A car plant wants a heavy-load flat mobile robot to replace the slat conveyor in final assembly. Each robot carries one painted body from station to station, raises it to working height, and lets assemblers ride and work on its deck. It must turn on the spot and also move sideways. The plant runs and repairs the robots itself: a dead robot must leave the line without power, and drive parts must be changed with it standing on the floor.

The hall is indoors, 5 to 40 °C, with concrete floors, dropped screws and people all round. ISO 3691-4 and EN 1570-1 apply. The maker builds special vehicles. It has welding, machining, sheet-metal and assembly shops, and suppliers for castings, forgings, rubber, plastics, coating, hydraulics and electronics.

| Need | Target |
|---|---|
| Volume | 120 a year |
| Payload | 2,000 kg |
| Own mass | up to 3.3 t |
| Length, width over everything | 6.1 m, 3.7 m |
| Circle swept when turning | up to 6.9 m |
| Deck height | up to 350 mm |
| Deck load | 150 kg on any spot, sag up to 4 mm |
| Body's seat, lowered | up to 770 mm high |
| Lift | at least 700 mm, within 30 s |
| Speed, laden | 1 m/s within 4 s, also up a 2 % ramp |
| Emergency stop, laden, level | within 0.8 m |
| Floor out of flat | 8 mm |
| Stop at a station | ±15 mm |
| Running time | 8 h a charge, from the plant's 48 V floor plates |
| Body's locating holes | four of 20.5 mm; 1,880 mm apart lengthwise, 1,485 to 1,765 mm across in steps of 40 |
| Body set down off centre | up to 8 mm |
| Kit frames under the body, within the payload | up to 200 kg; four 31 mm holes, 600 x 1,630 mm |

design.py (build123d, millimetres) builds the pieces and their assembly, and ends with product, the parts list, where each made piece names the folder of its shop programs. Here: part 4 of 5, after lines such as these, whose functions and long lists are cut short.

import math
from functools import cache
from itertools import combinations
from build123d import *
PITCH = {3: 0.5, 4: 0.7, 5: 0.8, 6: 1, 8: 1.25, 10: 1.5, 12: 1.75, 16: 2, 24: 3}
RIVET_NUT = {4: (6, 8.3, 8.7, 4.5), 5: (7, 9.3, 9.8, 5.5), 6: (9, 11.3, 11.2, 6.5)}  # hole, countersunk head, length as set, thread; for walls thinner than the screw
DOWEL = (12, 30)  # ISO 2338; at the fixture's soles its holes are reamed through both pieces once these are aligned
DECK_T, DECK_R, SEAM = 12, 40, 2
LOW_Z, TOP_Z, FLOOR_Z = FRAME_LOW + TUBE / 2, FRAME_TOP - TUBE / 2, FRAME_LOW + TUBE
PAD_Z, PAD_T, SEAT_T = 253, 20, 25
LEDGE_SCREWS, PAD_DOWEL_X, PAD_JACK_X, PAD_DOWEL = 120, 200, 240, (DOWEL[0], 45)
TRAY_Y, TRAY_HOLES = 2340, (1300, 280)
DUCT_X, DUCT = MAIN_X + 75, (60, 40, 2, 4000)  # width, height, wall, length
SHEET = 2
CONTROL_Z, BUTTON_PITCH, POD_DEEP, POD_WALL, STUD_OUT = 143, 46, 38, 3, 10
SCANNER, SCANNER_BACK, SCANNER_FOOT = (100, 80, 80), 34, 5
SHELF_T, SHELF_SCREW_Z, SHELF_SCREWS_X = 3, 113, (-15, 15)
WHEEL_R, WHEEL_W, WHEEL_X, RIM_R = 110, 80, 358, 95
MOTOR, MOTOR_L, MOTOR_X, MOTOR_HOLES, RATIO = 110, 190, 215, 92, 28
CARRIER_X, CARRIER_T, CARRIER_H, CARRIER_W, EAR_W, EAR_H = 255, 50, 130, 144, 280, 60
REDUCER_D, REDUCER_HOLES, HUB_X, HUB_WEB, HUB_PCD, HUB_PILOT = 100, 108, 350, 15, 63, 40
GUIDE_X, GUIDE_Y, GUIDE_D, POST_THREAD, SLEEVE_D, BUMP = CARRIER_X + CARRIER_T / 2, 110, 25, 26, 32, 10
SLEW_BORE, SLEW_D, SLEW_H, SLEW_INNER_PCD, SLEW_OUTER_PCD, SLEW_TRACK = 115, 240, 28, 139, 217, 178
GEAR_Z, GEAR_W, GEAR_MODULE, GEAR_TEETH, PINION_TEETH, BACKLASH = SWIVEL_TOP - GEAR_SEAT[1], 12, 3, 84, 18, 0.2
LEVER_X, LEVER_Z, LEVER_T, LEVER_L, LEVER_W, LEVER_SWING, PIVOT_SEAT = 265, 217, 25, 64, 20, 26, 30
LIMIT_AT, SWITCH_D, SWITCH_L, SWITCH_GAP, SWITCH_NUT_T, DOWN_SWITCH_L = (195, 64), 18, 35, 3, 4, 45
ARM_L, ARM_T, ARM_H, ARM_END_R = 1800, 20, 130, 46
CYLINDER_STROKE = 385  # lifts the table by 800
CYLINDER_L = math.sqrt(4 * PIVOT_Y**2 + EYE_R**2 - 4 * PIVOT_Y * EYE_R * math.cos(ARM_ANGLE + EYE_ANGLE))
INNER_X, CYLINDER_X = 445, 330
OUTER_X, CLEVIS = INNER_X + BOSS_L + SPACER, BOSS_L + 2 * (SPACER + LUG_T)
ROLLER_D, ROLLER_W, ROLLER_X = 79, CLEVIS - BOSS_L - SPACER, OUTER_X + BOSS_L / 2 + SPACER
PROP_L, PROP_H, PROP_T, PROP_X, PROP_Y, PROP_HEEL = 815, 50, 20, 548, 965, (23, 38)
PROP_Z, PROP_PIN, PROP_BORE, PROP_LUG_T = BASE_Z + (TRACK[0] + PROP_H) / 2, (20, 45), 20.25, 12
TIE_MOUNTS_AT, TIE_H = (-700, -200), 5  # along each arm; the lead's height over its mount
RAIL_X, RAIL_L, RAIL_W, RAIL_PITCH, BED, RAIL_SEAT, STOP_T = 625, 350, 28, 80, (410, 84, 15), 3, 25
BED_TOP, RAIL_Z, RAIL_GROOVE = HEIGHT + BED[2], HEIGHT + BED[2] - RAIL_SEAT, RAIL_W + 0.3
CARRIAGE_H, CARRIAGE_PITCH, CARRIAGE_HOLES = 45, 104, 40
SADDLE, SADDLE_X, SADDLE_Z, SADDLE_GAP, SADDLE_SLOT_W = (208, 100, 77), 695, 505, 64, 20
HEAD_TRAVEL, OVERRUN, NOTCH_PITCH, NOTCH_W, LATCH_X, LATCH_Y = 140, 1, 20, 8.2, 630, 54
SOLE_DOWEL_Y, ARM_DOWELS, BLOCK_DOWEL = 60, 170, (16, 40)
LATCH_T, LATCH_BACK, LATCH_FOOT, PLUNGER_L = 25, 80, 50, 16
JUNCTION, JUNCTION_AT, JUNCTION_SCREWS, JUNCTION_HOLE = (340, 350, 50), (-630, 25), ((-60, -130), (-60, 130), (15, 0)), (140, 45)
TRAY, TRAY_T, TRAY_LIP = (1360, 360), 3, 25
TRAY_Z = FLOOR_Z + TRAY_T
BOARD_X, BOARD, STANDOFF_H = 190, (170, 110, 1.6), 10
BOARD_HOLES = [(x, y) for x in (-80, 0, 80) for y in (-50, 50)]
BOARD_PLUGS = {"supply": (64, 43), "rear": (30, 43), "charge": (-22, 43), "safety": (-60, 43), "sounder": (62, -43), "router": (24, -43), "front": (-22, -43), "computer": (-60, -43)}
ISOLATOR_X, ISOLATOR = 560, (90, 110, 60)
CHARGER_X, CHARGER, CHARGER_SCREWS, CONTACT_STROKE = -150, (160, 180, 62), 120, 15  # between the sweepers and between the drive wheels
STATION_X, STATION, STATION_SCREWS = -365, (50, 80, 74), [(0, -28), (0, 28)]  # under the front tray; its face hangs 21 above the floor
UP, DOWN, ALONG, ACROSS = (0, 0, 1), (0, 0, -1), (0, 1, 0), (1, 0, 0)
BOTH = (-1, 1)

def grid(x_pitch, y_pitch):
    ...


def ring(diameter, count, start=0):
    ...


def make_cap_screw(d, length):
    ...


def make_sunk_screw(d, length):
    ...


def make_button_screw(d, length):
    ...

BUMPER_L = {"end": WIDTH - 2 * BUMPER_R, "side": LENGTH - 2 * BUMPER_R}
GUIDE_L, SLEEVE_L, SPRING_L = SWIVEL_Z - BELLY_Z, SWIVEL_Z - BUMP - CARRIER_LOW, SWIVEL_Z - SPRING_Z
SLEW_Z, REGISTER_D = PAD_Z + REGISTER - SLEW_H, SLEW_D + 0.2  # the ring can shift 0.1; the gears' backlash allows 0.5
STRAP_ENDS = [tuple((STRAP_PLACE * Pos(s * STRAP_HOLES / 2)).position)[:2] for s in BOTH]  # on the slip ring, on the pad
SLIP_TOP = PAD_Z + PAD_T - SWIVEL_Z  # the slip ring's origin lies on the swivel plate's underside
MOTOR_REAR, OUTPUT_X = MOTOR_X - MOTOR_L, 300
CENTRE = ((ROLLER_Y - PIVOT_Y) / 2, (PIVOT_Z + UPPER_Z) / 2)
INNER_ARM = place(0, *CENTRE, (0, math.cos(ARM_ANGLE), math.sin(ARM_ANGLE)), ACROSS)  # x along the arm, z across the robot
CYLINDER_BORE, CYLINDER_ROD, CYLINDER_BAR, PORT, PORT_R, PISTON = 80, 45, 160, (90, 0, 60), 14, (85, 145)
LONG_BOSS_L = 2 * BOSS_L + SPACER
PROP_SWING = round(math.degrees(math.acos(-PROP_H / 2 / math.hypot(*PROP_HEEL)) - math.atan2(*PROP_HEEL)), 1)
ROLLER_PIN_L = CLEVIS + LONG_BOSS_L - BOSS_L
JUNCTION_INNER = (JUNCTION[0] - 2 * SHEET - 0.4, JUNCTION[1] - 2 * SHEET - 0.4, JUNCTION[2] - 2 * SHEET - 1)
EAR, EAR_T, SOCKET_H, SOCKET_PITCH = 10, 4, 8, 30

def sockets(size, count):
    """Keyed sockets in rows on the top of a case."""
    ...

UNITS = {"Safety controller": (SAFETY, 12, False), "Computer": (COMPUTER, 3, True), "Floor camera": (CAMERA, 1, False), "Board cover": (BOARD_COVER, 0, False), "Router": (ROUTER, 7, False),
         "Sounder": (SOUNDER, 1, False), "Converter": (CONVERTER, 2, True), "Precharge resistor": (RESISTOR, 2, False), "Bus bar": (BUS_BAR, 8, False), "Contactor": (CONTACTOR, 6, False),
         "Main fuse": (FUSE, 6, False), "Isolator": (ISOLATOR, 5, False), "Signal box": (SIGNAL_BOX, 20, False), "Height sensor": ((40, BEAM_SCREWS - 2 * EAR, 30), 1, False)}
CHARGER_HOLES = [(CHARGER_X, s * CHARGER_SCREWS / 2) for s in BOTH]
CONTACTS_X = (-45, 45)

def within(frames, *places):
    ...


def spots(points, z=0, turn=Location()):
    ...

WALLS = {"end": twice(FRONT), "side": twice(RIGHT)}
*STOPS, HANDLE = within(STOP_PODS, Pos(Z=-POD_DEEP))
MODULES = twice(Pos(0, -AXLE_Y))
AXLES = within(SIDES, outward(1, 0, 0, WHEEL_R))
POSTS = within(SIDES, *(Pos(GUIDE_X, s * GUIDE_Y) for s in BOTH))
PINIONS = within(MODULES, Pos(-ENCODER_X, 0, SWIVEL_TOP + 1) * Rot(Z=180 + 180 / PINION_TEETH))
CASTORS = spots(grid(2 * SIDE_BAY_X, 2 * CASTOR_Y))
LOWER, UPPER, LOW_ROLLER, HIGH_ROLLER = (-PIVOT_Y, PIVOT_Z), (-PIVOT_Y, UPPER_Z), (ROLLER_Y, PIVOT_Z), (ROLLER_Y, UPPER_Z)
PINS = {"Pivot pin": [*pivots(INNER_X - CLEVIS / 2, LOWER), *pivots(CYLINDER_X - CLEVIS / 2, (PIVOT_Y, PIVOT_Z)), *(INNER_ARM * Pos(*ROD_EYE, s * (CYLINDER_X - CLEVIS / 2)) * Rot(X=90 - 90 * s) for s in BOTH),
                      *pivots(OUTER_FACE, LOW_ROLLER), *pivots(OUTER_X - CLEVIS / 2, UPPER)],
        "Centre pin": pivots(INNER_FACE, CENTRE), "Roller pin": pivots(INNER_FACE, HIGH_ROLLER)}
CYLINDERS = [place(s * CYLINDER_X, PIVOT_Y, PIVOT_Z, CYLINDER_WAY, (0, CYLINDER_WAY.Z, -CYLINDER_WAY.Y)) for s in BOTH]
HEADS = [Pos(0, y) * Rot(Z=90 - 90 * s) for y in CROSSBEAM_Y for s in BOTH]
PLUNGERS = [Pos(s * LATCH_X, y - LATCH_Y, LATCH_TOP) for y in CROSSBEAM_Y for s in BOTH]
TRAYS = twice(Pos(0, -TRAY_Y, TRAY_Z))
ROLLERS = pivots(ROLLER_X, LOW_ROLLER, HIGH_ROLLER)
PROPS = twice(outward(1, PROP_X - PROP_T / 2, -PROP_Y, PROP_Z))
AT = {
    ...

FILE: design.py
    "Charging block": [TRAYS[1] * Pos(CHARGER_X, 0, -TRAY_T)],
    "Charging contact": [TRAYS[1] * Pos(CHARGER_X + x, 0, -TRAY_T - CHARGER[2]) for x in CONTACTS_X],
    "Charger screw": within(TRAYS[1:], *spots(CHARGER_HOLES)),
    "Station sensor": [TRAYS[0] * Pos(STATION_X, 0, -TRAY_T)],
    "Station screw": within([TRAYS[0] * Pos(STATION_X)], *spots(STATION_SCREWS)),
    "Standoff": within([TRAYS[0] * Pos(BOARD_X)], *spots(BOARD_HOLES)),
    "IO board": [TRAYS[0] * Pos(BOARD_X, 0, STANDOFF_H)],
    "Board screw": within([TRAYS[0] * Pos(BOARD_X)], *spots(BOARD_HOLES, STANDOFF_H + BOARD[2])),
}


def under(name, grip, part=slice(None)):
    return within(AT[name][part], Pos(Z=-grip))


# Each rivet nut lies under its screw, by the thickness that this clamps.
AT["Frame rivet nut"] = [*under("Deck screw", DECK_T), *under("Band screw", SHEET), *under("Shelf screw", SHELF_T), *under("Pack screw", EAR_T + TRAY_T),
                         *under("Tray screw", TRAY_T, slice(8)), *under("Tray screw", DUCT[2], slice(8, None))]
AT["Tray rivet nut"] = [*under("Signal box screw", EAR_T + TRAY_T), *under("Scanner screw", SCANNER_FOOT), *under("Case screw", EAR_T)]
AT["Cover rivet nut"] = [*under("Cover screw", SHEET), *under("Lid screw", (JUNCTION[0] - JUNCTION_INNER[0]) / 2)]
RIVET_NUTS = {"Frame rivet nut": 6, "Tray rivet nut": 5, "Cover rivet nut": 4}

# ---------------------------------------------------------------- What each piece is made of

S355, DC01, GALVANISED, C45, CHROMOLY = "structural steel S355", "steel DC01", "galvanised steel DX51D", "steel C45", "alloy steel 42CrMo4"
AL5052, AL6061, AL6063, BRONZE, EPDM = "aluminium 5052-H32", "aluminium 6061-T6", "aluminium 6063-T6", "phosphor bronze", "rubber EPDM"
FRAME_PAINT, DECK_PAINT, FIXTURE_PAINT, ORANGE = "#2b2b2d paint", "#565658 paint", "#434345 paint", "#ff8a2b paint"
FRAME_PIECES = list(AT)[:list(AT).index("Side panel")]
MADE = [
    (S355, FRAME_PAINT, [*FRAME_PIECES, "Drive pad", "Lever stop", "Swivel plate", "Housing wall", "Belly plate", "Track", "Switch track", "Base beam", "Base foot", "Rest post", "Prop lug",
                         "Bellows post", "Bellows side tube", "Bellows end tube", "Lug", "Scissor arm", "Torque tube", "Inner tie", "Outer tie", "Rod lug", "Bush boss", "Pin boss", "Roller boss",
                         "Table beam", "Table rib"]),
    (S355, ORANGE, ["Service prop"]),
    (AL5052, DECK_PAINT, ["Side panel", "Bay panel", "Right corner panel", "Left corner panel", "Drive panel", "End panel", "Table cover"]),
    (DC01, ORANGE, ["Front skirt", "Rear skirt", "Side skirt", "Right corner skirt", "Ledge", "Corner band", "Left corner skirt", "Scanner ledge", "End ledge", "End band", "Side band"]),
    (DC01, DECK_PAINT, ["Side cover"]),
    (DC01, FRAME_PAINT, ["Scanner shelf", "Junction box", "Junction lid"]),
    (GALVANISED, "zinc steel", ["Front tray", "Rear tray", "Pack tray", "Sweeper strip", "Short sweeper strip", "Slip ring strap"]),
    ("stainless steel 304", "stainless steel", ["Block shim"]),
    ("PA12", "black plastic", ["Button pod", "Stop pod", "Board cover"]),
    (AL6063, "black paint", ["End channel", "Side channel"]),
    (AL6063, "aluminium", ["Cable duct"]),
    (EPDM, "black rubber", ["End bumper", "Side bumper", "Bumper corner", "Sweeper", "Short sweeper"]),
    ("rubber NR", "black rubber", ["Tyre"]),
    (S355, "blackened steel", ["Wheel carrier", "Stop lever"]),
    (C45, "blackened steel", ["Wheel hub", "Ring gear", "Striker", "Lever pivot", "Track roller", "Locating cone"]),
    ("hardened shaft steel", "ground steel", ["Guide post"]),
    (CHROMOLY, "blackened steel", [*PINS, "Body pin"]),
    ("spring steel", "blue paint", ["Wheel spring"]),
    (BRONZE, "bronze", ["Guide sleeve"]),
    ("acetal (POM)", "white plastic", ["Encoder pinion"]),
    (AL6061, "aluminium", ["Fixture base", "Centre link"]),
    (AL6061, FIXTURE_PAINT, ["Saddle", "End stop", "Side guard", "Fork pocket"]),
    (AL6061, "#77777a paint", ["Support block"]),
    (S355, FIXTURE_PAINT, ["Sole", "Front leg", "Rear leg", "Leg cap", "Crossbeam", "Beam cap", "Rail bed", "Latch bracket", "Sensor mast", "Mast cap"]),
    (S355, "zinc steel", ["Head arm", "Arm clamp", "Tie rod", "Slip ring bar"]),
    ("FR4", "green", ["IO board"]),
]
MATERIAL = {name: material for material, _, names in MADE for name in names}

# Each screw: standard, thread, length. All but the deck screws, and the plain nuts, go in with medium threadlocker.
SCREWS = {"Deck screw": ("ISO10642", 6, 25), "Skirt screw": ("ISO7380", 6, 10), "Band screw": ("ISO7380", 6, 16), "Cover screw": ("ISO7380", 4, 12), "Channel screw": ("ISO10642", 4, 10),
          "Sweeper screw": ("ISO7380", 4, 12), "Case screw": ("ISO4762", 5, 16), "Signal box screw": ("ISO4762", 5, 20),
          "Shelf screw": ("ISO4762", 6, 16), "Scanner screw": ("ISO4762", 5, 16), "Wall screw": ("ISO10642", 10, 30), "Upper post screw": ("ISO10642", 10, 40), "Lower post screw": ("ISO10642", 10, 30),
          "Reducer screw": ("ISO4762", 8, 60), "Motor screw": ("ISO4762", 8, 25), "Wheel screw": ("ISO4762", 8, 30), "Inner ring screw": ("ISO4762", 8, 55), "Outer ring screw": ("ISO4762", 8, 40),
          "Encoder screw": ("ISO4762", 4, 12), "Castor screw": ("ISO4762", 12, 50), "Foot screw": ("ISO4762", 16, 45), "Pin screw": ("ISO4762", 6, 16), "Table screw": ("ISO10642", 6, 16),
          "Base screw": ("ISO10642", 8, 35), "Cone screw": ("ISO10642", 6, 25), "Sole screw": ("ISO4762", 10, 30), "Rail screw": ("ISO4762", 8, 25), "End stop screw": ("ISO4762", 8, 80),
          "Tie rod screw": ("ISO7380", 6, 35), "Saddle screw": ("ISO4762", 8, 30), "Sunk arm screw": ("ISO10642", 10, 40), "Arm screw": ("ISO4762", 10, 60), "Block screw": ("ISO4762", 10, 40),
          "Guard screw": ("ISO4762", 8, 60), "Box screw": ("ISO4762", 6, 16), "Lid screw": ("ISO7380", 4, 12),
          "Tray screw": ("ISO4762", 6, 16), "Pack screw": ("ISO4762", 6, 20), "Unit screw": ("ISO4762", 5, 12), "Charger screw": ("ISO4762", 6, 16),
          "Board screw": ("ISO4762", 3, 6), "Corner screw": ("ISO7380", 5, 16), "Pad screw": ("ISO4762", 10, 40), "Wall top screw": ("ISO10642", 10, 40), "Slip ring screw": ("ISO4762", 5, 16),
          "Strap screw": ("ISO4762", 5, 12), "Rotor screw": ("ISO4762", 6, 70), "Sensor screw": ("ISO4762", 5, 16), "Station screw": ("ISO4762", 5, 12)}
DOWELS = {"Pad dowel": PAD_DOWEL, "Sole dowel": DOWEL, "Arm dowel": DOWEL, "Block dowel": BLOCK_DOWEL, "Prop pin": PROP_PIN}


def make_screw(name):
    standard, d, length = SCREWS[name]
    return {"ISO4762": make_cap_screw, "ISO10642": make_sunk_screw, "ISO7380": make_button_screw}[standard](d, length)


def threads(points, d, z0, z1, male=False, pitch=None):
    return [{"male": male, "d": d, "pitch": pitch or PITCH[d], "from": [x, y, z0], "to": [x, y, z1]} for x, y in points]


def unit(name, material, finish, grams, thread_list=None):
    return {"bought": name, "material": material, "finish": finish, "grams": grams, **({"threads": thread_list} if thread_list else {})}


AXIS = [(0, 0)]
SERVO = ("servo motor 48 V 1.5 kW, 4.8 N m, 3000 rpm, 110 frame, with 17-bit safety encoder, 10 N m spring brake with a 24 V 16 W coil on wires of its own, and its drive built on: "
         "40 A, 120 A for 3 s, two-channel safe torque off, safe speed and direction (PL d) on CANopen Safety")
REDUCER = "planetary reducer 28:1, 200 N m rated, 400 N m in acceleration, sealed flange output"
SLIP_RING = "through-bore slip ring 90 mm, 60 V: 2 x 100 A (250 A for 3 s), 10 x 5 A and CAN"
SLEWING = "sealed crossed roller bearing 115 x 240 x 28, outer ring tapped, static 135 kN"
ENCODER = "absolute multiturn safety encoder 24 V, PL d, CANopen Safety, 40 mm"
CASTOR = "twin-wheel swivel castor 200 x 110, polyurethane, 2200 kg"
CYLINDER = "single-acting hydraulic cylinder 80/45 x 390, eye ends for 35 mm pins, 180 bar, with breather and hose-burst valve"
RAIL = "profile rail 30, 350 long, with two standard carriages, 38.7 kN each"
PLUNGER = "index plunger M16x1.5, short, pin 8, travel 8, with rest position"
STOP_BUTTON = "latching mushroom stop switch, 22 mm hole, two forced NC contacts"
MAIN_SWITCH = "battery isolator switch 48 V 300 A, 500 A for 10 s, with a 100 A fuse in each of its three ways, and door handle on an extension shaft"
CONTACTS = "floor charging contact block, 2 poles, 100 A, with sprung shoes, 60 N, stroke 15"
BUTTON_THREAD = threads(AXIS, 22, -0.5, -18, True, 1.5)
BOUGHT = {
    "Weld stud": unit("flanged weld stud M4 x 10", "steel", "copper", 2, threads(AXIS, 4, 1, 10, True)),
    "Stud nut": {"bought": "ISO4032 M4"},
    "Strip nut": {"bought": "ISO4032 M5"},
    "Castor nut": {"bought": "ISO7040 M12"},
    "Switch nut": unit("lock nut M18x1, 24 across, 4 thick", "brass", "chrome", 8, threads(AXIS, SWITCH_D, 0, SWITCH_NUT_T, pitch=1)),
    **{name: unit(f"blind rivet nut M{d}, countersunk head, for walls of 1.5 to 4", "steel", "zinc steel", {4: 1.2, 5: 1.7, 6: 3.4}[d], threads(AXIS, d, RIVET_NUT[d][3] - RIVET_NUT[d][2], -RIVET_NUT[d][2]))
       for name, d in RIVET_NUTS.items()},
    "Tie mount": unit("weld-on tie mount 14 x 14 with its tie", "steel", FRAME_PAINT, 4),
    "Slip ring rotor": unit(SLIP_RING, "aluminium", "aluminium", 600),
    "Slip ring stator": unit(SLIP_RING, "aluminium", "black", 1000, threads(STRAP_ENDS[:1], 5, SLIP_TOP, SLIP_TOP - 16)),
    "Seam seal": unit("self-adhesive sponge strip 3 x 10, 769 long", "foam", "black rubber", 4),
    "Bellows": unit("lift table bellows 1360 x 2144, 104 to 950 high, PVC-coated, with a stiffener in each pleat", "fabric", "black rubber", 14000),
    "Shim pack": unit("pack of shim rings DIN 988, 35 x 45", "steel", "steel", 9),
    "Trip edge": unit("clip-on safety edge 12 x 35, made up as a frame 1450 x 2180, overtravel 18, 24 V, with 8k2 end resistor", "TPE", "black rubber", 1700),
    "Pocket pad": unit("self-adhesive safety pad 74 x 150 x 16, overtravel 10, 24 V, with 8k2 end resistor", "TPE", "black rubber", 110),
    "Box pad": unit("self-adhesive safety pad 74 x 350 x 16, overtravel 10, 24 V, with 8k2 end resistor", "TPE", "black rubber", 250),
    "Lead sleeve": unit("cable sleeve 8 x 5 x 8", "rubber EPDM", "black rubber", 0.3),
    "Cable bush": unit("cable grommet for a 20 mm hole, bore 12", "rubber EPDM", "black rubber", 2.4),
    "Pinion screw": {"bought": "ISO4026 M4x8"},
    "Signal lamp": unit("LED signal lamp 24 V 3 W, smoked lens 215 x 42", "PC", "#5f5f60 plastic", 160),
    "Display": unit("touch panel 24 V 5 W, 130 x 108", "PC", "#5a5a5c plastic", 380),
    "Radio": unit("Wi-Fi client with built-in antenna, 24 V 4 W, for a panel, 130 x 80", "PC", "black plastic", 260),
    "Mode button": unit("panel push button 22 mm, 1 NO, black", "PA6", "black plastic", 30, BUTTON_THREAD),
    "Key switch": unit("panel key switch 22 mm, 1 NO, with two keys", "PA6 and brass", "black plastic", 60, BUTTON_THREAD),
    "Start button": unit("panel push button 22 mm, 1 NO, lit green 24 V", "PA6", "#2fbf4f plastic", 30, BUTTON_THREAD),
    "Reset button": unit("panel push button 22 mm, 1 NO, lit yellow 24 V", "PA6", "#f2e03a plastic", 30, BUTTON_THREAD),
    "Stop button body": unit(STOP_BUTTON, "PA6", "black plastic", 40, BUTTON_THREAD),
    "Stop button head": unit(STOP_BUTTON, "PA6", "red plastic", 14),
    "Button nut": unit("panel nut M22x1.5", "PA6", "black plastic", 4, threads(AXIS, 22, 0, 5, pitch=1.5)),
    "End contact strip": unit("ribbon switch 9 x 4 x 2780, 24 V, with 8k2 end resistor and a plug at its end", "TPE", "black rubber", 120),
    "Side contact strip": unit("ribbon switch 9 x 4 x 5280, 24 V, with 8k2 end resistor and a plug at its end", "TPE", "black rubber", 220),
    "Corner contact strip": unit("self-adhesive ribbon switch 9 x 4 x 150, 24 V, wired through", "TPE", "black rubber", 7),
    "Laser scanner": unit("safety laser scanner 275 degrees, type 3, PL d, 9 m protective field, field sets picked by safe inputs, two OSSD outputs, Ethernet, 24 V 7 W", "aluminium and PC", "black plastic", 1150),
    "Servo motor": unit(SERVO, "aluminium", "black paint", 7600),
    "Motor rotor": unit(SERVO, "steel", "ground steel", 1900),
    "Reducer case": unit(REDUCER, "steel", "grey paint", 5200, threads(grid(REDUCER_HOLES, REDUCER_HOLES), 8, CARRIER_X, CARRIER_X - 15) + threads(grid(MOTOR_HOLES, MOTOR_HOLES), 8, MOTOR_X, MOTOR_X + 18)),
    "Reducer input": unit(REDUCER, "steel", "ground steel", 600),
    "Reducer output": unit(REDUCER, "steel", "ground steel", 2000, threads(ring(HUB_PCD, 8), 8, HUB_X, HUB_X - 18)),
    "Slewing outer ring": unit(SLEWING, "bearing steel", "ground steel", 3971, threads(ring(SLEW_OUTER_PCD, 12, 15), 8, SLEW_H, 0)),
    "Slewing inner ring": unit(SLEWING, "bearing steel", "ground steel", 2829),
    "Swivel encoder": unit(ENCODER, "aluminium", "aluminium", 150),
    "Encoder shaft": unit(ENCODER, "stainless steel", "ground steel", 20),
    "Lever circlip": unit("shaft circlip DIN 471 25 x 1.2", "spring steel", "blackened steel", 2),
    "Limit switch": unit("inductive limit switch M18x1, short, flush, senses at 8 mm, 24 V", "brass", "chrome", 40, threads(AXIS, SWITCH_D, 0, SWITCH_L, True, 1)),
    "Down switch": unit("inductive safety switch M18x1, flush, senses at 8 mm, PL d, two OSSD outputs, 24 V", "brass", "chrome", 55, threads(AXIS, SWITCH_D, 0, DOWN_SWITCH_L, True, 1)),
    "Station sensor": unit("coded transponder safety switch for floor tags, senses at 40 mm, PL e, two OSSD outputs, 24 V", "PBT-GF30", "#f2c200 plastic", 260, threads(STATION_SCREWS, 5, 0, -12)),
    "Castor plate": unit(CASTOR, "steel", "zinc steel", 3400),
    "Castor fork": unit(CASTOR, "steel", "zinc steel", 4600),
    "Castor wheel": unit(CASTOR, "polyurethane on cast iron", "#b5651d plastic", 9000),
    "Pivot bush": unit("wrapped composite bush 35 x 39 x 30", "steel with bronze and PTFE lining", "tin-plated steel", 52),
    "Thrust washer": unit("composite thrust washer 35 x 52 x 2", "bronze", "bronze", 18),
    "Cylinder barrel": unit(CYLINDER, "steel", "grey paint", 14500),
    "Cylinder rod": unit(CYLINDER, "steel, hard chromed", "chrome", 10200),
    "Head rail": unit(RAIL, "bearing steel", "ground steel", 1560),
    "Head carriage": unit(RAIL, "bearing steel", "ground steel", 880, threads(grid(CARRIAGE_HOLES, CARRIAGE_HOLES), 8, CARRIAGE_H, CARRIAGE_H - 10)),
    "Plunger body": unit(PLUNGER, "steel", "zinc steel", 28, threads(AXIS, 16, 0, -PLUNGER_L, True, 1.5)),
    "Plunger pin": unit(PLUNGER, "steel", "black", 25),
    "Body sensor": unit("laser proximity sensor 24 V, 50 to 400 mm, on a flanged rod mount with an 18 mm stem", "brass", "black", 340),
    "Terminal strip": unit("terminal strip, 12 poles, 24 V", "PA6", "grey plastic", 80),
    "Eye bolt": unit("eye bolt DIN580 M24, 1800 kg", "forged steel C15E", "blackened steel", 809, threads(AXIS, 24, 0, -36, True)),
    "Battery": unit("LiFePO4 battery 48 V 100 Ah, 120 A, 200 A for 10 s, with protection board, thermistors and a 100 A fuse", "steel", "#35506e paint", 52000),
    "Power pack": unit("hydraulic power pack 48 V 3 kW, 160 bar, 9 l/min, 5.5 l tank, with start relay, relief and check valves, and a normally closed, flow-controlled 24 V lowering valve with hand override", "steel", "grey paint", 27000),
    "Manifold": unit("hydraulic tee block, 3 x G 1/2, 210 bar", "steel", "zinc steel", 1500),
    "Safety controller": unit("safety controller 24 V 10 W, PL e: pulse-tested inputs, 8k2 edge inputs, two-pole safe outputs of 2 A, speed and position monitor on CANopen Safety, safe link, 12 sealed sockets", "PA6-GF30", "#f2c200 plastic", 1200),
    "Precharge resistor": unit("precharge resistor 22 ohm 50 W, aluminium-clad", "aluminium", "aluminium", 180),
    "Computer": unit("navigation computer 24 V 40 W, fanless, with inertial sensor", "aluminium", "aluminium", 2200),
    "Floor camera": unit("code and tape camera 24 V 6 W, with ring light", "aluminium", "black", 350),
    "Router": unit("Ethernet switch 24 V 8 W, which feeds its leads", "steel", "grey paint", 500),
    "Sounder": unit("sounder 24 V 5 W", "ABS", "black plastic", 250),
    "Converter": unit("DC-DC converter 48 V to 24 V, 300 W, current-limited", "aluminium", "aluminium", 1400),
    "Contactor": unit("sealed DC contactor 48 V 300 A, 600 A for 10 s, coil 24 V, with mirror contact", "PA6-GF30", "black plastic", 450),
    "Bus bar": unit("two-pole distribution block 48 V 300 A, 600 A for 10 s, with three 100 A time-lag branch fuses", "PA6-GF30", "grey plastic", 550),
    "Signal box": unit("CANopen input and output box 24 V, 20 keyed sockets", "PA6-GF30", "grey plastic", 600),
    "Main fuse": unit("fuse block 80 V with minus bar: 250 A time-lag, 100 A and 10 A", "PA6-GF30", "black plastic", 420),
    "Isolator": unit(MAIN_SWITCH, "PA6-GF30", "black plastic", 600),
    "Isolator handle": unit(MAIN_SWITCH, "PA6 on steel", "red plastic", 140),
    "Height sensor": unit("laser distance sensor 24 V, 0.02 to 1.5 m", "aluminium", "blue paint", 120),
    "Charging block": unit(CONTACTS, "PA6", "black plastic", 1800, threads([(0, s * CHARGER_SCREWS / 2) for s in BOTH], 6, 0, -16)),
    "Charging contact": unit(CONTACTS, "copper", "copper", 700),
    "Standoff": unit("male-female hexagon standoff M3 x 10 + 6", "brass", "brass", 2, threads(AXIS, 3, 0, -6, True) + threads(AXIS, 3, STANDOFF_H, STANDOFF_H - 7)),
}


def folder(name):
    return name.lower().replace(" ", "_")


PIECES = {**{name: {"folder": folder(name), "material": material, "finish": finish} for material, finish, names in MADE for name in names},
          **{name: {"bought": f"{standard} M{d}x{length}", "finish": "blackened steel"} for name, (standard, d, length) in SCREWS.items()},
          **{name: {"bought": f"ISO2338 {d}x{length}"} for name, (d, length) in DOWELS.items()}, **BOUGHT}

# ---------------------------------------------------------------- Bodies, joints and order of assembly


def every(*names):
    return [f"{name}-{k + 1}" for name in names for k in range(len(AT[name]))]


def some(name, first, last=None):
    return [f"{name}-{k}" for k in range(first, (last or first) + 1)]


def share(k, of, *names):
    """The k-th of so many equal shares of those pieces' copies."""
    return [copy for name in names for copy in every(name)[k * len(AT[name]) // of:(k + 1) * len(AT[name]) // of]]


def where(copy):
    name, _, k = copy.rpartition("-")
    return AT[name][int(k) - 1]


def point(at, *local):
    return [round(v, 3) + 0.0 for v in (at * Pos(*local)).position]


def heading(at, way=UP):
    return [round(v, 4) + 0.0 for v in (at * Pos(*way)).position - at.position]


def put(copies, way=UP, travel=300):
    return [{"put": copies, "from": list(way), "travel": travel}]


def each(copies, way=UP, travel=300):
    return [step for copy in copies for step in put([copy], way, travel)]


def fit(copies, travel=40, way=UP):
    """Each copy comes from a direction of its own coordinates."""
    ways = {}
    for copy in copies:
        ways.setdefault(tuple(heading(where(copy), way)), []).append(copy)
    return [step for w, same in ways.items() for step in put(same, w, travel)]


def drive_in(copies):
    return fit(copies, SCREWS[copies[0].rpartition("-")[0]][2] + 3)


def group(name, steps, way=UP, travel=400):
    return [{"group": name, "steps": steps}, *put([f"@{name}"], way, travel)]


def pin_screws(*pins):
    first = every(*PINS)
    return [copy for pin in pins for copy in some("Pin screw", 2 * first.index(pin) + 1, 2 * first.index(pin) + 2)]


def pinned(pins):
    return [*fit(pins, 10 + (ROLLER_PIN_L if pins[0].startswith("Roller") else LONG_BOSS_L if pins[0].startswith("Centre") else CLEVIS - 8), DOWN), *drive_in(pin_screws(*pins))]


def studs(*units):
    """Weld studs and their nuts, by the number of the lamp, pod or display that they hold."""
    return [[copy for k in units for copy in some(name, 2 * k - 1, 2 * k)] for name in ("Weld stud", "Stud nut")]


def spacers(first, last):
    return [*some("Thrust washer", first, last), *some("Shim pack", first, last)]


def spaced(first, last):
    return [*put(some("Thrust washer", first, last)), *put(some("Shim pack", first, last))]


CARRIER_PIECES = ("Wheel carrier", "Guide sleeve", "Reducer case", "Reducer screw", "Servo motor", "Motor screw")
MODULE_PIECES = ("Swivel plate", "Housing wall", "Belly plate", "Wall screw", "Wall top screw", "Guide post", "Upper post screw", "Lower post screw", "Wheel spring", "Ring gear", "Slewing inner ring",
                 "Inner ring screw", "Striker", "Slip ring rotor", "Slip ring bar", "Slip ring screw", "Rotor screw")
HEAD_PIECES = ("Head carriage", "Saddle", "Saddle screw", "Head arm", "Arm dowel", "Sunk arm screw", "Arm clamp", "Arm screw", "Block dowel", "Block shim", "Support block", "Block screw", "Body pin")
BASE_TRACKS, TABLE_TRACKS = ["Track-1", "Switch track-1"], some("Track", 2, 3)
LIFT_BASE = [*BASE_TRACKS, *every("Base beam", "Base foot", "Rest post", "Prop lug", "Bellows post", "Bellows side tube", "Bellows end tube"), *some("Lug", 1, 8)]
INNER_ARMS = [*some("Scissor arm", 1, 2), *every("Torque tube", "Inner tie", "Rod lug", "Roller boss"), *some("Bush boss", 1, 2), *some("Pin boss", 1, 2)]
OUTER_ARMS = [*some("Scissor arm", 3, 4), *every("Outer tie"), *some("Bush boss", 3, 6), *some("Pin boss", 3, 4)]
TABLE = [*TABLE_TRACKS, *every("Table beam", "Table rib"), *some("Lug", 9, 12)]
BEAMS = [[*share(k, 2, "Crossbeam", "Beam cap", "Rail bed", "Latch bracket"), *some("Sole", 2 * k + 1, 2 * k + 2), *legs] for k, legs in enumerate((every("Front leg"), every("Rear leg", "Leg cap")))]
MAST = ["Sole-5", "Sensor mast-1", "Mast cap-1"]
CORNERS = [share(k, 2, *names) for names in (("Right corner skirt", "Ledge", "Corner band"), ("Left corner skirt", "Scanner ledge", "End ledge", "End band", "Side band")) for k in (0, 1)]
PADS = [share(k, 2, "Drive pad", "Lever stop") for k in (0, 1)]
BOX_SCREWS, LID_NUTS = every("Unit screw")[-2:], every("Cover rivet nut")[-2:]
INNER_PINS, OUTER_PINS, TABLE_PINS = [*some("Pivot pin", 5, 6), *every("Centre pin", "Roller pin")], some("Pivot pin", 7, 8), some("Pivot pin", 9, 10)
FIXTURE = [name for name in list(AT)[list(AT).index("Table cover"):list(AT).index("Eye bolt")] if name not in (*HEAD_PIECES, "Plunger pin")]
ENDS, FOUR = ("front", "rear"), range(4)

BODIES = {"frame": ["Main low chord-1"],
          "inner arms": [*INNER_ARMS, *some("Pivot bush", 1, 2), *INNER_PINS, *pin_screws(*INNER_PINS), *some("Tie mount", 1, 2), *spacers(5, 6), *spacers(9, 10)],
          "outer arms": [*OUTER_ARMS, *some("Pivot bush", 3, 6), *OUTER_PINS, *pin_screws(*OUTER_PINS), *some("Tie mount", 3, 4), *spacers(7, 8)],
          "table": [*TABLE, *TABLE_PINS, *pin_screws(*TABLE_PINS), *spacers(11, 14), *every(*FIXTURE), *BOX_SCREWS, *LID_NUTS, *some("Tie mount", 5, 6)]}
JOINTS, LOOPS, COUPLES, FOLLOWERS, ENDS_OF_TRAVEL, SPRINGS, DRIVES = [], [], [], [], [], [], []


def joint(name, kind, on, moves, at, axis, copies=None, **more):
    if copies:
        BODIES[moves] = copies
    JOINTS.append({"name": name, "type": kind, "on": on, "moves": moves, "at": list(at), "axis": list(axis), **more})


def stop(name, at, *between):
    ENDS_OF_TRAVEL.append({"joint": name, "at": at, "between": list(between)})


# A swivel has no motor: its two wheels steer it, and their brakes hold it. Its switches slow it 25 degrees before the stop.
for k, end in enumerate(ENDS):
    n, at = k + 1, MODULES[k]
    joint(f"{end} swivel", "hinge", "frame", f"{end} module", point(at, 0, 0, SLEW_Z + SLEW_H / 2), UP, share(k, 2, *MODULE_PIECES), range=[-180, 180])
    joint(f"{end} encoder", "hinge", "frame", f"{end} pinion", point(PINIONS[k], 0, 0, 34), UP, share(k, 2, "Encoder shaft", "Encoder pinion", "Pinion screw"))
    joint(f"{end} stop lever", "hinge", "frame", f"{end} lever", point(at, LEVER_X, 0, LEVER_Z + LEVER_T / 2), UP, [f"Stop lever-{n}"], range=[-LEVER_SWING, LEVER_SWING])
    COUPLES.append({"follows": f"{end} encoder", "drive": f"{end} swivel", "ratio": -GEAR_TEETH / PINION_TEETH, "between": [f"Encoder pinion-{n}", f"Ring gear-{n}"]})
    FOLLOWERS.append({"joint": f"{end} stop lever", "between": [f"Stop lever-{n}", f"Striker-{n}"], "pushed": True})
    for s in BOTH:
        stop(f"{end} stop lever", LEVER_SWING * s, f"Stop lever-{n}", f"Lever stop-{2 * n - (s > 0)}")
    joint(f"{end} stop button", "slide", "frame", f"{end} stop head", point(STOPS[k], 0, 0, 8), heading(STOPS[k], DOWN), [f"Stop button head-{n}"], range=[0, 5])

for k in FOUR:
    n, module = k + 1, f"{ENDS[k // 2]} module"
    joint(f"suspension {n}", "slide", module, f"carrier {n}", point(POSTS[2 * k], 0, 0, WHEEL_R), UP, share(k, 4, *CARRIER_PIECES), range=[-BUMP, BUMP])
    stop(f"suspension {n}", -BUMP, f"Wheel carrier-{n}", f"Belly plate-{k // 2 + 1}")
    stop(f"suspension {n}", BUMP, f"Guide sleeve-{2 * n}", f"Swivel plate-{k // 2 + 1}")
    SPRINGS += [{"copy": copy, "from": [f"carrier {n}", point(where(copy))], "to": [module, point(where(copy), 0, 0, SPRING_L)]} for copy in share(k, 4, "Wheel spring")]
    joint(f"wheel {n}", "hinge", f"carrier {n}", f"drive wheel {n}", point(AXLES[k], 0, 0, OUTPUT_X + 25), ACROSS, share(k, 4, "Reducer output", "Wheel hub", "Tyre", "Wheel screw"))
    joint(f"motor {n}", "hinge", f"carrier {n}", f"rotor {n}", point(AXLES[k], 0, 0, MOTOR_X - 15), ACROSS, share(k, 4, "Motor rotor", "Reducer input"))
    COUPLES.append({"follows": f"motor {n}", "drive": f"wheel {n}", "ratio": RATIO, "between": [f"Reducer input-{n}", f"Reducer output-{n}"], "unit": True})
    DRIVES.append({"joint": f"wheel {n}", "by": [f"Servo motor-{n}", f"Motor rotor-{n}"], "rated": 126, "peak": 375, "speed": 640, "brake": True})
    joint(f"castor swivel {n}", "hinge", "frame", f"fork {n}", point(CASTORS[k], 0, 0, PAD_Z - 25), UP, [f"Castor fork-{n}"])
    joint(f"castor wheel {n}", "hinge", f"fork {n}", f"castor {n}", point(where(f"Castor wheel-{n}")), ACROSS, [f"Castor wheel-{n}"])
    joint(f"plunger {n}", "slide", "table", f"index pin {n}", point(PLUNGERS[k]), UP, [f"Plunger pin-{n}"], range=[0, 8])
    joint(f"support {n}", "slide", "table", f"head {n}", point(HEADS[k], SADDLE_X, 0, RAIL_Z + 20), heading(HEADS[k], (-1, 0, 0)), share(k, 4, *HEAD_PIECES),
          range=[-OVERRUN, HEAD_TRAVEL + OVERRUN], after={f"plunger {n}": 8}, holds_by=[f"Plunger pin-{n}", f"Head arm-{n}"])
    stop(f"support {n}", -OVERRUN, f"Saddle-{n}", f"End stop-{2 * n}")
    stop(f"support {n}", HEAD_TRAVEL + OVERRUN, f"Saddle-{n}", f"End stop-{2 * n - 1}")
    joint(f"track roller {n}", "hinge", ("outer arms", "inner arms")[k // 2], f"roller {n}", point(ROLLERS[k], 0, 0, ROLLER_W / 2), ACROSS, [f"Track roller-{n}", f"Pivot bush-{n + 6}"])

joint("lower pivot", "hinge", "frame", "inner arms", (INNER_X, *LOWER), ACROSS)
joint("centre pivot", "hinge", "inner arms", "outer arms", (OUTER_X, *CENTRE), ACROSS)
joint("upper pivot", "hinge", "outer arms", "table", (OUTER_X, *UPPER), ACROSS)
LOOPS += [{"between": [rails, roller], "type": "slot", "at": [ROLLER_X + ROLLER_W / 2, *at], "axis": list(ACROSS), "along": list(ALONG)} for rails, roller, at in (("frame", "roller 2", LOW_ROLLER), ("table", "roller 4", HIGH_ROLLER))]
for k, name in enumerate(("lift", "second cylinder")):
    n, at = k + 1, CYLINDERS[k]
    joint(f"cylinder pivot {n}", "hinge", "frame", f"barrel {n}", point(at), ACROSS, [f"Cylinder barrel-{n}"])
    joint(name, "slide", f"barrel {n}", f"rod {n}", point(at, CYLINDER_L - 140), heading(at, ACROSS), [f"Cylinder rod-{n}"], **({} if k else {"range": [0, CYLINDER_STROKE]}))
    LOOPS.append({"between": [f"rod {n}", "inner arms"], "at": point(at, CYLINDER_L), "axis": list(ACROSS)})

PUSH = 2 * math.pi * CYLINDER_BORE**2 / 4 / 10
DRIVES.append({"joint": "lift", "by": ["Cylinder barrel-1", "Cylinder rod-1"], "rated": round(PUSH * 140, -3), "peak": round(PUSH * CYLINDER_BAR - 500, -3), "speed": 15, "brake": True})
stop("lift", 0, "Table beam-1", "Rest post-1")
stop("lift", CYLINDER_STROKE, "Cylinder rod-1", "Cylinder barrel-1")
for n, (at, bed, beam) in enumerate(zip(PROPS, BASE_TRACKS, every("Base beam")), 1):
    joint(f"prop {n}", "hinge", "frame", f"prop {n}", point(at, 0, 0, PROP_T / 2), heading(at), [f"Service prop-{n}"], range=[0, PROP_SWING], after={"lift": CYLINDER_STROKE}, holds_by="hand")
    stop(f"prop {n}", 0, f"Service prop-{n}", bed)
    stop(f"prop {n}", PROP_SWING, f"Service prop-{n}", beam)
for n, shoe in enumerate(every("Charging contact"), 1):
    joint(f"charging contact {n}", "slide", "frame", f"shoe {n}", point(where(shoe), 0, 0, 3), UP, [shoe], range=[0, CONTACT_STROKE], holds_by="load")
    for end in (0, CONTACT_STROKE):
        stop(f"charging contact {n}", end, shoe, "Charging block-1")

joint("main switch", "hinge", "frame", "switch handle", point(where("Isolator-1"), 0, 12 - ISOLATOR[1] / 2, CONTROL_Z - TRAY_Z), ALONG, ["Isolator handle-1"], range=[0, 90])


def frame_steps():
    steps = [*put(every("Main low chord", "Edge low chord")), *put(every("End low chord")), *put(some("Cross tube", 1, 2) + every("Tray bearer", "Pack bearer", "Corner brace", "Lift seat")),
             *put(every("Post", "Scanner post", "Tow post", "Diagonal")), *put(every("Main top chord", "Edge top chord")), *put(every("End top chord")),
             *put(some("Cross tube", 3, 4) + every("Well cross tube", "Seam cross tube", "Outrigger")), *put(every("Pad ledge", "Castor pad"))]
    return [*steps, *fit(every("Side sill", "End sill"), 200, (0, -1, 0)), *put(every("Sill corner")), *put(every("Skirt tab")),
            *fit(every("Frame rivet nut") + some("Tray rivet nut", 1, 4), 15), *put(["Eye bolt-1"], ALONG)]


def wheel_steps(k):
    axle, inward = heading(AXLES[k]), heading(AXLES[k], DOWN)
    mine = lambda *names: share(k, 4, *names)
    return [*put(mine("Wheel carrier")), *put(mine("Guide sleeve"), UP, 150), *put(mine("Reducer case", "Reducer input", "Reducer output"), inward, 150), *drive_in(mine("Reducer screw")),
            *put(mine("Servo motor", "Motor rotor"), inward, 100), *drive_in(mine("Motor screw")), *put(mine("Wheel spring"), UP, 120),
            *group(f"wheel {k + 1}", [*put(mine("Wheel hub")), {"put": mine("Tyre"), "in_place": "poured"}], axle, 100), *drive_in(mine("Wheel screw"))]


def module_steps(k):
    """The module is finished on the bench, with its pad, and is lowered through its hatch onto the dowels."""
    mine = lambda *names: share(k, 2, *names)
    steps = [*put(mine("Swivel plate")), *put(mine("Housing wall"), DOWN), *drive_in(mine("Wall top screw")), *put(mine("Striker")), *put(mine("Slip ring bar"), DOWN),
             *drive_in(mine("Slip ring screw")), *put(mine("Guide post"), DOWN), *drive_in(mine("Upper post screw"))]
    for wheel in (2 * k, 2 * k + 1):
        steps += group(f"wheel unit {wheel + 1}", wheel_steps(wheel), DOWN, 250)
    pad = [*put(mine("Drive pad")), *put(mine("Lever stop"), DOWN), *put(mine("Swivel encoder", "Encoder shaft")), *drive_in(mine("Encoder screw")), *put(mine("Encoder pinion"), DOWN),
           *fit(mine("Pinion screw"), 12), *put(mine("Lever pivot")), *each(mine("Stop lever", "Lever circlip"), DOWN), *put(some("Limit switch", 2 * k + 1, 2 * k + 2)), *fit(some("Switch nut", 2 * k + 1, 2 * k + 2))]
    steps += [*put(mine("Belly plate"), DOWN), *drive_in(mine("Lower post screw")), *drive_in(mine("Wall screw")), *put(mine("Ring gear")), *put(mine("Slewing inner ring", "Slewing outer ring")),
              *drive_in(mine("Inner ring screw")), *group(f"{ENDS[k]} pad", pad), *drive_in(mine("Outer ring screw")), *put(mine("Slip ring rotor", "Slip ring stator")),
              *drive_in(mine("Rotor screw")), *put(mine("Slip ring strap")), *drive_in(mine("Strap screw"))]
    return [*put(mine("Pad dowel")), *group(f"{ENDS[k]} module", steps), *drive_in(mine("Pad screw"))]


def lift_steps():
    back, bosses = (0, -1, 0), lambda *copies: fit(list(copies), 100)
    base = [*put(["Base beam-1"]), *put(some("Lug", 1, 4), ALONG), *put(BASE_TRACKS, ALONG),
            *group("anchor beam", [*put(["Base beam-2"]), *put(some("Lug", 5, 8), back)], ALONG), *put(every("Base foot", "Rest post", "Prop lug", "Bellows post")),
            *put(every("Bellows side tube")), *put(every("Bellows end tube")), *put(every("Service prop")), *fit(every("Prop pin"), 50)]
    inner = [*put(["Torque tube-1"]), *put(every("Rod lug"), heading(INNER_ARM, (1, 1, 0))), *put(["Scissor arm-1"], (-1, 0, 0)), *put(every("Inner tie")), *put(["Scissor arm-2"], ACROSS),
             *bosses(*some("Bush boss", 1, 2), *some("Pin boss", 1, 2), *every("Roller boss")), *fit(some("Tie mount", 1, 2)), *fit(some("Pivot bush", 1, 2), 60, DOWN)]
    outer = [*put(["Scissor arm-3"]), *put(every("Outer tie"), ACROSS), *put(["Scissor arm-4"], ACROSS), *bosses(*some("Bush boss", 3, 6), *some("Pin boss", 3, 4)), *fit(some("Tie mount", 3, 4)),
             *fit(some("Pivot bush", 3, 6), 60, DOWN)]
    # On the bench, the outer arms slide along the inner ones, with one tie above and one below them; the cylinders follow between the ties.
    scissor = [*group("inner arms", inner), *group("outer arms", outer, heading(INNER_ARM, (-1, 0, 0)), ARM_L + 200), *spaced(5, 6), *pinned(every("Centre pin")),
               *(step for k in (0, 1) for step in put(share(k, 2, "Cylinder barrel", "Cylinder rod"), heading(CYLINDERS[k], (-1, 0, 0)), 900)), *pinned(some("Pivot pin", 5, 6))]
    table = [*put(["Table beam-1"]), *put(some("Lug", 9, 12), ALONG), *put(TABLE_TRACKS, ALONG), *put(every("Table rib"), ALONG, 1200), *put(["Table beam-2"], ALONG), *fit(some("Tie mount", 5, 6))]
    cover = [*put(["Table cover-1"]), *fit([*some("Cable bush", 1, 4), "Lead sleeve-1"]), *put(["Trip edge-1"], DOWN)]
    rollers = [{"group": f"roller {n}", "steps": [*put([f"Track roller-{n}"]), *fit([f"Pivot bush-{n + 6}"], 60, DOWN)]} for n in range(1, 5)]
    return [*group("lift base", base), *fit(["Down switch-1", "Limit switch-5"], 55), *fit(some("Switch nut", 5, 6)), *drive_in(every("Foot screw")), *put(every("Height sensor", "Manifold")),
            *drive_in(some("Unit screw", 1, 4)), *rollers, *put(["@roller 1"], ACROSS, 60), *put(["@roller 2"], (-1, 0, 0), 60),
            *group("scissor", scissor), *spaced(1, 4), *pinned(some("Pivot pin", 1, 2)), *pinned(some("Pivot pin", 3, 4)), *spaced(7, 8), *pinned(OUTER_PINS),
            *group("table", table), *spaced(11, 14), *pinned(TABLE_PINS),
            *({"put": [f"@roller {n}"], "path": [[0, -100, 0], [38 * s, 0, 0], [0, 0, 200]]} for n, s in ((3, 1), (4, -1))), *spaced(9, 10), *pinned(every("Roller pin")),
            *put(["Bellows-1"]), *group("table cover", cover), *drive_in(every("Table screw"))]


def electric_steps():
    front = [*put(["Front tray-1"]), *put(["Station sensor-1"], DOWN), *drive_in(every("Station screw"))]
    rear = [*put(["Rear tray-1"]), *put(every("Charging block", "Charging contact"), DOWN), *drive_in(every("Charger screw"))]
    return [*({"put": [copy], "path": [[0, 0, 45], [0, 4800, 0]]} for copy in every("Cable duct")), *put(every("Pack tray")), *group("front tray", front), *group("rear tray", rear),
            *drive_in(every("Tray screw")), *fit(every("Tray rivet nut")[8:], 15), *put(every("Standoff")), *put(["IO board-1"]), *drive_in(every("Board screw")), *put(every(*list(UNITS)[:-1], "Battery", "Power pack")), *drive_in(every("Case screw")),
            *drive_in(every("Signal box screw")), *drive_in(every("Pack screw"))]


def skirt_steps():
    def with_units(copies, numbers):
        stud, nut = studs(*numbers)
        return [*fit(stud, 20), *fit(copies, 80, DOWN), *fit(nut, 12)]

    buttons = lambda copies, nuts: [*fit(copies, 80), *fit(nuts, 50)]
    front = [*put(["Front skirt-1"]), *with_units(["Button pod-1", "Display-1", "Stop pod-1"], (9, 10, 11)), *buttons(every("Mode button", "Key switch", "Start button", "Reset button"), some("Button nut", 1, 4)),
             *buttons(share(0, 2, "Stop button body", "Stop button head"), ["Button nut-5"])]
    rear = [*put(["Rear skirt-1"]), *with_units([*some("Stop pod", 2, 3), "Radio-1"], (12, 13, 14)), *buttons(share(1, 2, "Stop button body", "Stop button head"), ["Button nut-6"])]
    steps = [*fit(every("Scanner shelf"), 100, ALONG), *drive_in(every("Shelf screw")), *fit(some("Tray rivet nut", 5, 8), 15)]
    for k, (sheets, s) in enumerate(zip(CORNERS, (1, -1, -1, 1))):
        steps += group(f"corner {k + 1}", [*each(sheets), *with_units(some("Signal lamp", 2 * k + 1, 2 * k + 2), (2 * k + 1, 2 * k + 2))], (s, 0, 0), 800)
    steps += [*group("front skirt", front, (0, -1, 0)), *group("rear skirt", rear, ALONG), *put(["Isolator handle-1"], ALONG, 400), *fit(every("Side skirt"), 200), *drive_in(every("Skirt screw")), *drive_in(every("Band screw")),
              *fit(every("Cover rivet nut")[:-2], 15), *fit(every("Side cover")), *drive_in(every("Cover screw")),
              *put(every("Laser scanner")), *drive_in(every("Scanner screw"))]
    return steps


def bumper_steps():
    steps = [*fit(every("End channel", "Side channel")), *drive_in(every("Channel screw"))]
    for wall in WALLS:
        for rubber, strip in zip(every(f"{wall.title()} bumper"), every(f"{wall.title()} contact strip")):
            way, travel = heading(where(rubber), ACROSS), BUMPER_L[wall] + 200
            steps += group(rubber.lower(), [*put([rubber]), *put([strip], way, travel)], way, travel)
    for rubber, strip in zip(every("Bumper corner"), every("Corner contact strip")):
        steps += group(rubber.lower(), [*put([rubber]), *put([strip], DOWN)], heading(where(rubber), (0.7071, 0.7071, 0)), 100)
    return [*steps, *drive_in(every("Corner screw")), *put(every("Sweeper"), DOWN), *put(every("Short sweeper"), DOWN), *put(every("Sweeper strip", "Short sweeper strip"), DOWN), *drive_in(every("Sweeper screw"))]


def deck_steps():
    steps = put(every("Side panel", "Bay panel", "Right corner panel", "Left corner panel", "Drive panel"))
    for k, end in enumerate(ENDS[::-1]):
        left, right = share(k, 2, "Seam seal")
        steps += group(f"{end} end panel", [*put(share(k, 2, "End panel")), *fit([left], 20, (-1, 0, 0)), *fit([right], 20, ACROSS)])
    return [*steps, *drive_in(every("Deck screw"))]


def fixture_steps():
    box = [*put(["Junction box-1"]), *fit(LID_NUTS, 15), *put(["Terminal strip-1", *some("Lead sleeve", 2, 3), *some("Cable bush", 5, 6)]), *drive_in(BOX_SCREWS), *fit(every("Strip nut")), *put(["Box pad-1"], DOWN)]
    guard = [*put(["Side guard-1"]), *put(every("Fork pocket"), ACROSS), *put(some("Lead sleeve", 4, 5), DOWN), *put(every("Pocket pad"), DOWN)]
    steps = [*put(["Fixture base-1"]), *drive_in(every("Base screw")), *put(every("Locating cone", "Centre link")), *drive_in(every("Cone screw")),
             *group("junction box", box), *drive_in(every("Box screw")), *put(["Junction lid-1"]), *drive_in(every("Lid screw")),
             *group("guard", guard), *drive_in(every("Guard screw")), *group("mast", each(MAST))]
    for k, legs in enumerate(([every("Front leg")], [every("Rear leg"), every("Leg cap")])):
        mine = lambda *names: share(k, 2, *names)
        steps += group(f"{ENDS[k]} crossbeam", [*put(some("Sole", 2 * k + 1, 2 * k + 2)), *(step for layer in legs for step in put(layer)), *put(mine("Crossbeam")), *fit(mine("Beam cap")), *put(mine("Rail bed")),
                                                *put(mine("Latch bracket"), (0, -1, 0), 60)])
    under_latch = [copy for copy in every("Sole screw") if any(math.dist(point(where(copy))[:2], point(at)[:2]) < LATCH_T for at in PLUNGERS)]
    steps += [{"put": under_latch, "path": [[0, 0, 35], [0, -40, 0], [0, 0, 400]]}, *put([copy for copy in every("Sole screw") if copy not in under_latch])]
    steps += [*put(every("Sole dowel")), *put(["Body sensor-1"]), *drive_in(every("Sensor screw")), *put(every("Head rail")), *drive_in(every("Rail screw")), *fit(every("Head carriage")[::2], 330, (-1, 0, 0)), *fit(every("Head carriage")[1::2], 150, ACROSS),
              *fit(every("Saddle"), 300, ACROSS), *drive_in(every("Saddle screw")), *put(every("End stop")[::2]), *fit(every("Tie rod"), RAIL_L + 50), *put(every("End stop")[1::2]),
              *drive_in(every("End stop screw")), *drive_in(every("Tie rod screw")), *fit(every("Head arm"), 400, ACROSS), *drive_in(every("Sunk arm screw")), *put(every("Arm dowel", "Block dowel")),
              *put(every("Arm clamp")), *drive_in(every("Arm screw")), *put(every("Block shim")), *put(every("Support block")), *drive_in(every("Block screw")), *put(every("Body pin"))]
    return steps + [step for k in FOUR for step in put(share(k, 4, "Plunger body", "Plunger pin"))]


def castor_steps():
    steps = [*(step for k in FOUR for step in put(share(k, 4, "Castor plate", "Castor fork", "Castor wheel"), DOWN)), *drive_in(every("Castor screw"))]
    beside = lambda k, copy: math.copysign(100, point(where(copy))[0] - point(CASTORS[k])[0])
    return steps + [{"put": [copy], "path": [[0, 0, -17], [beside(k, copy), 0, 0], [0, 0, -300]]} for k in FOUR for copy in share(k, 4, "Castor nut")]


ORDER = [*frame_steps(), *module_steps(0), *module_steps(1), *castor_steps(), *lift_steps(), *electric_steps(), *bumper_steps(), *skirt_steps(), *deck_steps(), *fixture_steps()]

# MAG fillet welds wherever two pieces of one of these weldments meet, but for the end chords' open ends; TIG on the skirts and the aluminium guard.
# Holes whose pattern spans a weldment are drilled after welding, through a template. The lift's eyes are reamed in line after welding,
# in the welding jig, by a portable drill unit whose reamer is piloted in the jig's bushes.
WELDMENTS = [every(*FRAME_PIECES), *PADS, LIFT_BASE, INNER_ARMS, OUTER_ARMS, TABLE, *BEAMS, MAST, *CORNERS, every("Side guard", "Fork pocket")]
STUD_SHEETS = [*(sheets[0] for sheets in CORNERS for _ in range(4)), *["Front skirt-1"] * 6, *["Rear skirt-1"] * 6]
JOINS = [*([stud, sheet, "weld"] for stud, sheet in zip(every("Weld stud"), STUD_SHEETS)),
         *([sleeve, f"Wheel carrier-{k // 2 + 1}", "press"] for k, sleeve in enumerate(every("Guide sleeve"))),
         *([mount, host, "weld"] for mount, host in zip(every("Tie mount"), [copy for copy in ("Scissor arm-1", "Scissor arm-3", "Track-3") for _ in TIE_MOUNTS_AT])),
         ["Trip edge-1", "Table cover-1", "glue"], ["Box pad-1", "Junction box-1", "glue"], *(["Bellows-1", frame, "glue"] for frame in every("Bellows side tube", "Bellows end tube", "Table cover")),
         *([seal, f"End panel-{k // 2 + 1}", "glue"] for k, seal in enumerate(every("Seam seal"))),
         *([dowel, host, "press"] for name, hosts in (("Sole dowel", "Fixture base"), ("Arm dowel", "Saddle"), ("Block dowel", "Head arm"))
           for k, host in enumerate(every(hosts)) for dowel in share(k, len(AT[hosts]), name)),
         *([dowel, ledge, "press"] for dowel, ledge in zip(every("Pad dowel"), (f"Pad ledge-{n}" for n in (3, 1, 7, 5)))),
         *([f"Prop pin-{k // 2 + 1}", eye, "press"] for k, eye in enumerate(every("Prop lug"))),
         *([rotor, hub, "press"] for rotor, hub in zip(every("Motor rotor"), every("Reducer input"))),
         *([bush, sheet, "press"] for bush, sheet in zip(every("Cable bush"), ["Table cover-1"] * 4 + ["Junction box-1"] * 2)),
         *([sleeve, wall, "press"] for sleeve, wall in zip(every("Lead sleeve"), ["Table cover-1", "Junction box-1", "Junction box-1", *every("Fork pocket")])),
         *([a, b, how] for first, second, how in (("Tyre", "Wheel hub", "overmould"), ("Striker", "Swivel plate", "press"), ("Lever pivot", "Drive pad", "press"), ("Lever circlip", "Lever pivot", "snap"),
                                                  ("Body pin", "Support block", "press"), ("Pocket pad", "Fork pocket", "glue"),
                                                  ("End contact strip", "End bumper", "glue"), ("Side contact strip", "Side bumper", "glue"), ("Corner contact strip", "Bumper corner", "glue"))
           for a, b in zip(every(first), every(second))),
         *([bush, seat, "press"] for bush, seat in zip(every("Pivot bush"), every("Bush boss", "Track roller")))]
NUT_WALLS = [*FRAME_PIECES, "Front tray", "Rear tray", "Scanner shelf", "Side skirt", "Junction box"]
SHAPES = {}


def copies(name, piece):
    SHAPES[name] = piece
    return [at * piece for at in AT[name]]


def riveted():
    walls = {copy: where(copy) * SHAPES[copy.rpartition("-")[0]] for copy in every(*NUT_WALLS)}
    boxes = {copy: wall.bounding_box(optimal=False) for copy, wall in walls.items()}

    def wall_of(nut):
        beside = (where(nut) * Pos(RIVET_NUT[RIVET_NUTS[nut.rpartition("-")[0]]][0] / 2 + 1, 0, -1.5)).position
        return next(copy for copy, box in boxes.items() if all(low < v < high for low, v, high in zip(box.min, beside, box.max)) and walls[copy].solid().is_inside(beside))

    return [[nut, wall_of(nut), "crimp"] for nut in every(*RIVET_NUTS)]


def welds(weldment):
    solids = {copy: where(copy) * SHAPES[copy.rpartition("-")[0]] for copy in weldment}
    boxes = {copy: solid.bounding_box(optimal=False) for copy, solid in solids.items()}

    def seam(a, b):
        shared = sorted(min(q, s) - max(p, r) for p, q, r, s in zip(boxes[a].min, boxes[a].max, boxes[b].min, boxes[b].max))
        end_on = a.startswith("End low chord") and b.startswith("Side sill")
        return shared[0] > -0.2 and shared[1] > 1 and not end_on and solids[a].distance_to(solids[b]) < 0.2

    return [[a, b, "weld"] for a, b in combinations(weldment, 2) if seam(a, b)]


# ---------------------------------------------------------------- Harness
# 48 V, 210 A rated (four drives of 40 A and the pump's 50), 480 A for 3 s (four of 120; the pump is locked out while the robot speeds up).
#   Three batteries give 360 A, and 600 A for 10 s. Each has 2 x 16 mm2 with a 100 A fuse at both ends. Then isolator, 250 A time-lag fuse,
#   two stop contactors in series and the bus bar, in 50 mm2. The second contactor closes first, and charges the drives through the resistor across the first.
#   From the bus bar's fuses 2 x 25 mm2 to each module's slip ring (80 A, 240 A peak), and 2 x 16 mm2 to the pump (50 A, 70 A on its relief valve).
#   The floor contacts charge through the third contactor and the 100 A fuse; they are dead while it is open.
# 24 V, 12.5 A: 10 A fuse, converter, IO board, which fuses and feeds computer, router, sounder, both signal boxes, the safety controllers and the charging contactor's coil.
# Each motor carries its drive, safety encoder and brake. Two leads reach it from the slip ring: 2 x 10 mm2, and one with 24 V, CAN, two torque-off channels and the brake coil's two wires.
# The stop chain (ISO 3691-4, PL d) lies wholly in two bought safety controllers, joined by their safe link; computer, router and IO board have no part in it.
#   In: both scanners' OSSD pairs, both stop buttons (two channels), four bumper circuits (a straight strip and a corner each), trip edge, three pads, the reset button, the contactors' mirror contacts,
#   the lift's down switch and the station sensor (OSSD pairs); on CANopen Safety each wheel's speed and direction, and both swivels' angles.
#   Out, each on its own tested output: the two contactors' coils, both torque-off channels of each module, both poles of each module's brake coils (1.3 A), the pump's relay, the lowering valve,
#   and the scanners' field-set inputs. Nothing else feeds the brakes, so every stop closes them: 10 N m x 28 = 280 N m a wheel, of which the tyre passes 255.
#   At 1.23 m/s the laden robot runs 0.2 m till the brakes bite and stops in 0.4 m more, so the protective field reaches 1 m beyond the bumper, on the side that wheels and swivels show to be leading.
#   Its farthest corner lies 3.1 m from a scanner when the robot runs ahead, 5.5 m when it crabs and 6.5 m when it runs aslant; the scanners reach 9 m.
#   Only between a station's entry and exit tags is the field muted. There, and whenever the table is off its down switch, the controllers stop the robot if any point of it passes 0.1 m/s.
#   From that speed it runs on 19 mm, within the bumper's overtravel of 23.
# A dead robot needs no power to be towed: both modules are jacked up by their pads through the open hatches, and a rigid bar hooks into the rear eye. The lowering valve has a hand override.
# Lamps, key switch, mode and start buttons, limit switches, height sensor and the batteries' data plugs hang on the signal boxes; the body sensor shares the table's lead.
# Scanners, cameras and radio have hybrid Ethernet leads to the router, the display has one to the computer. Nothing has a fan.
# One thermoplastic hose (210 bar) runs from the power pack to the tee block, and one from there to each cylinder: 113 bar starts the rated load.
CABLES = []
BEND, HEADROOM = 3.3, 220
DUCT_END, LOW_LAYER, HIGH_LAYER = DUCT[3] / 2 + 20, FLOOR_Z + 17, FLOOR_Z + 32
POWER, SAFE, NETWORK = "#e8641b plastic", "#f2c200 plastic", "#2e8b57 plastic"


def cable(d, *corners, finish="black rubber"):
    """Straight runs with bends between them. A corner is a point on the frame, or a body and a point."""
    bodies, points = zip(*(c if isinstance(c[0], str) else ("frame", c) for c in corners))
    points = [Vector(*p) for p in points]
    ways = [(b - a).normalized() for a, b in zip(points, points[1:])]
    through = [(bodies[0], points[0], ways[0])]
    for body, p, before, after in zip(bodies[1:], points[1:], ways, ways[1:]):
        reach = BEND * d * math.tan(math.radians(before.get_angle(after)) / 2)
        through += [(body, p - before * reach, before), (body, p + after * reach, after)]
    through.append((bodies[-1], points[-1], ways[-1]))
    CABLES.append({"d": d, "finish": finish, "through": [[body, [round(v, 1) + 0.0 for v in p], [round(v, 3) + 0.0 for v in way]] for body, p, way in through]})


def socket(copy, k):
    return point(where(copy), *sockets(*UNITS[copy.rpartition("-")[0]][:2])[k])


def board(plug):
    return point(where("IO board-1"), *BOARD_PLUGS[plug], BOARD[2])


def down_to(plug, level=HEADROOM):
    return [(*plug[:2], level), plug]


def up_from(plug, level=HEADROOM):
    return down_to(plug, level)[::-1]


def jumper(d, a, b, level=HEADROOM, **more):
    cable(d, *up_from(a, level), *down_to(b, level), **more)


def duct_to(plug, x, z, level=HEADROOM):
    """Out of a duct's end, through the main truss and down into a plug on the tray; the outer lanes turn last."""
    end = math.copysign(1, plug[1])
    return [(x, end * DUCT_END, z), (x, end * (TRAY_Y - 100 + 2 * (abs(x) - DUCT_X)), level), *down_to(plug, level)]


def trunk(d, a, b, x, z, level=HEADROOM, **more):
    cable(d, *duct_to(a, x, z, level)[::-1], *duct_to(b, x, z, level), **more)


FREE_SOCKETS = [{side: [k for k in range(20) if (k < 10) == (side < 0)][::-side] for side in BOTH} for _ in ENDS]


def signal(end, *corners, d=4):
    """A lead to the signal box of that end, on the next free socket of the side that it comes from."""
    last = corners[-1]
    free = FREE_SOCKETS[end][1 if (last[0] > 0) == (end == 0) else -1]
    level = HEADROOM - 6 * len(free)
    cable(d, *corners[:-1], (*last[:2], last[2] if len(last) > 2 else level), *down_to(socket(f"Signal box-{end + 1}", free.pop(0)), level), finish="grey plastic")


SAFE_SOCKETS = [list(range(UNITS["Safety controller"][1])) for _ in ENDS]


def safe_socket(end, k):
    SAFE_SOCKETS[end].remove(k)
    return socket(f"Safety controller-{end + 1}", k)
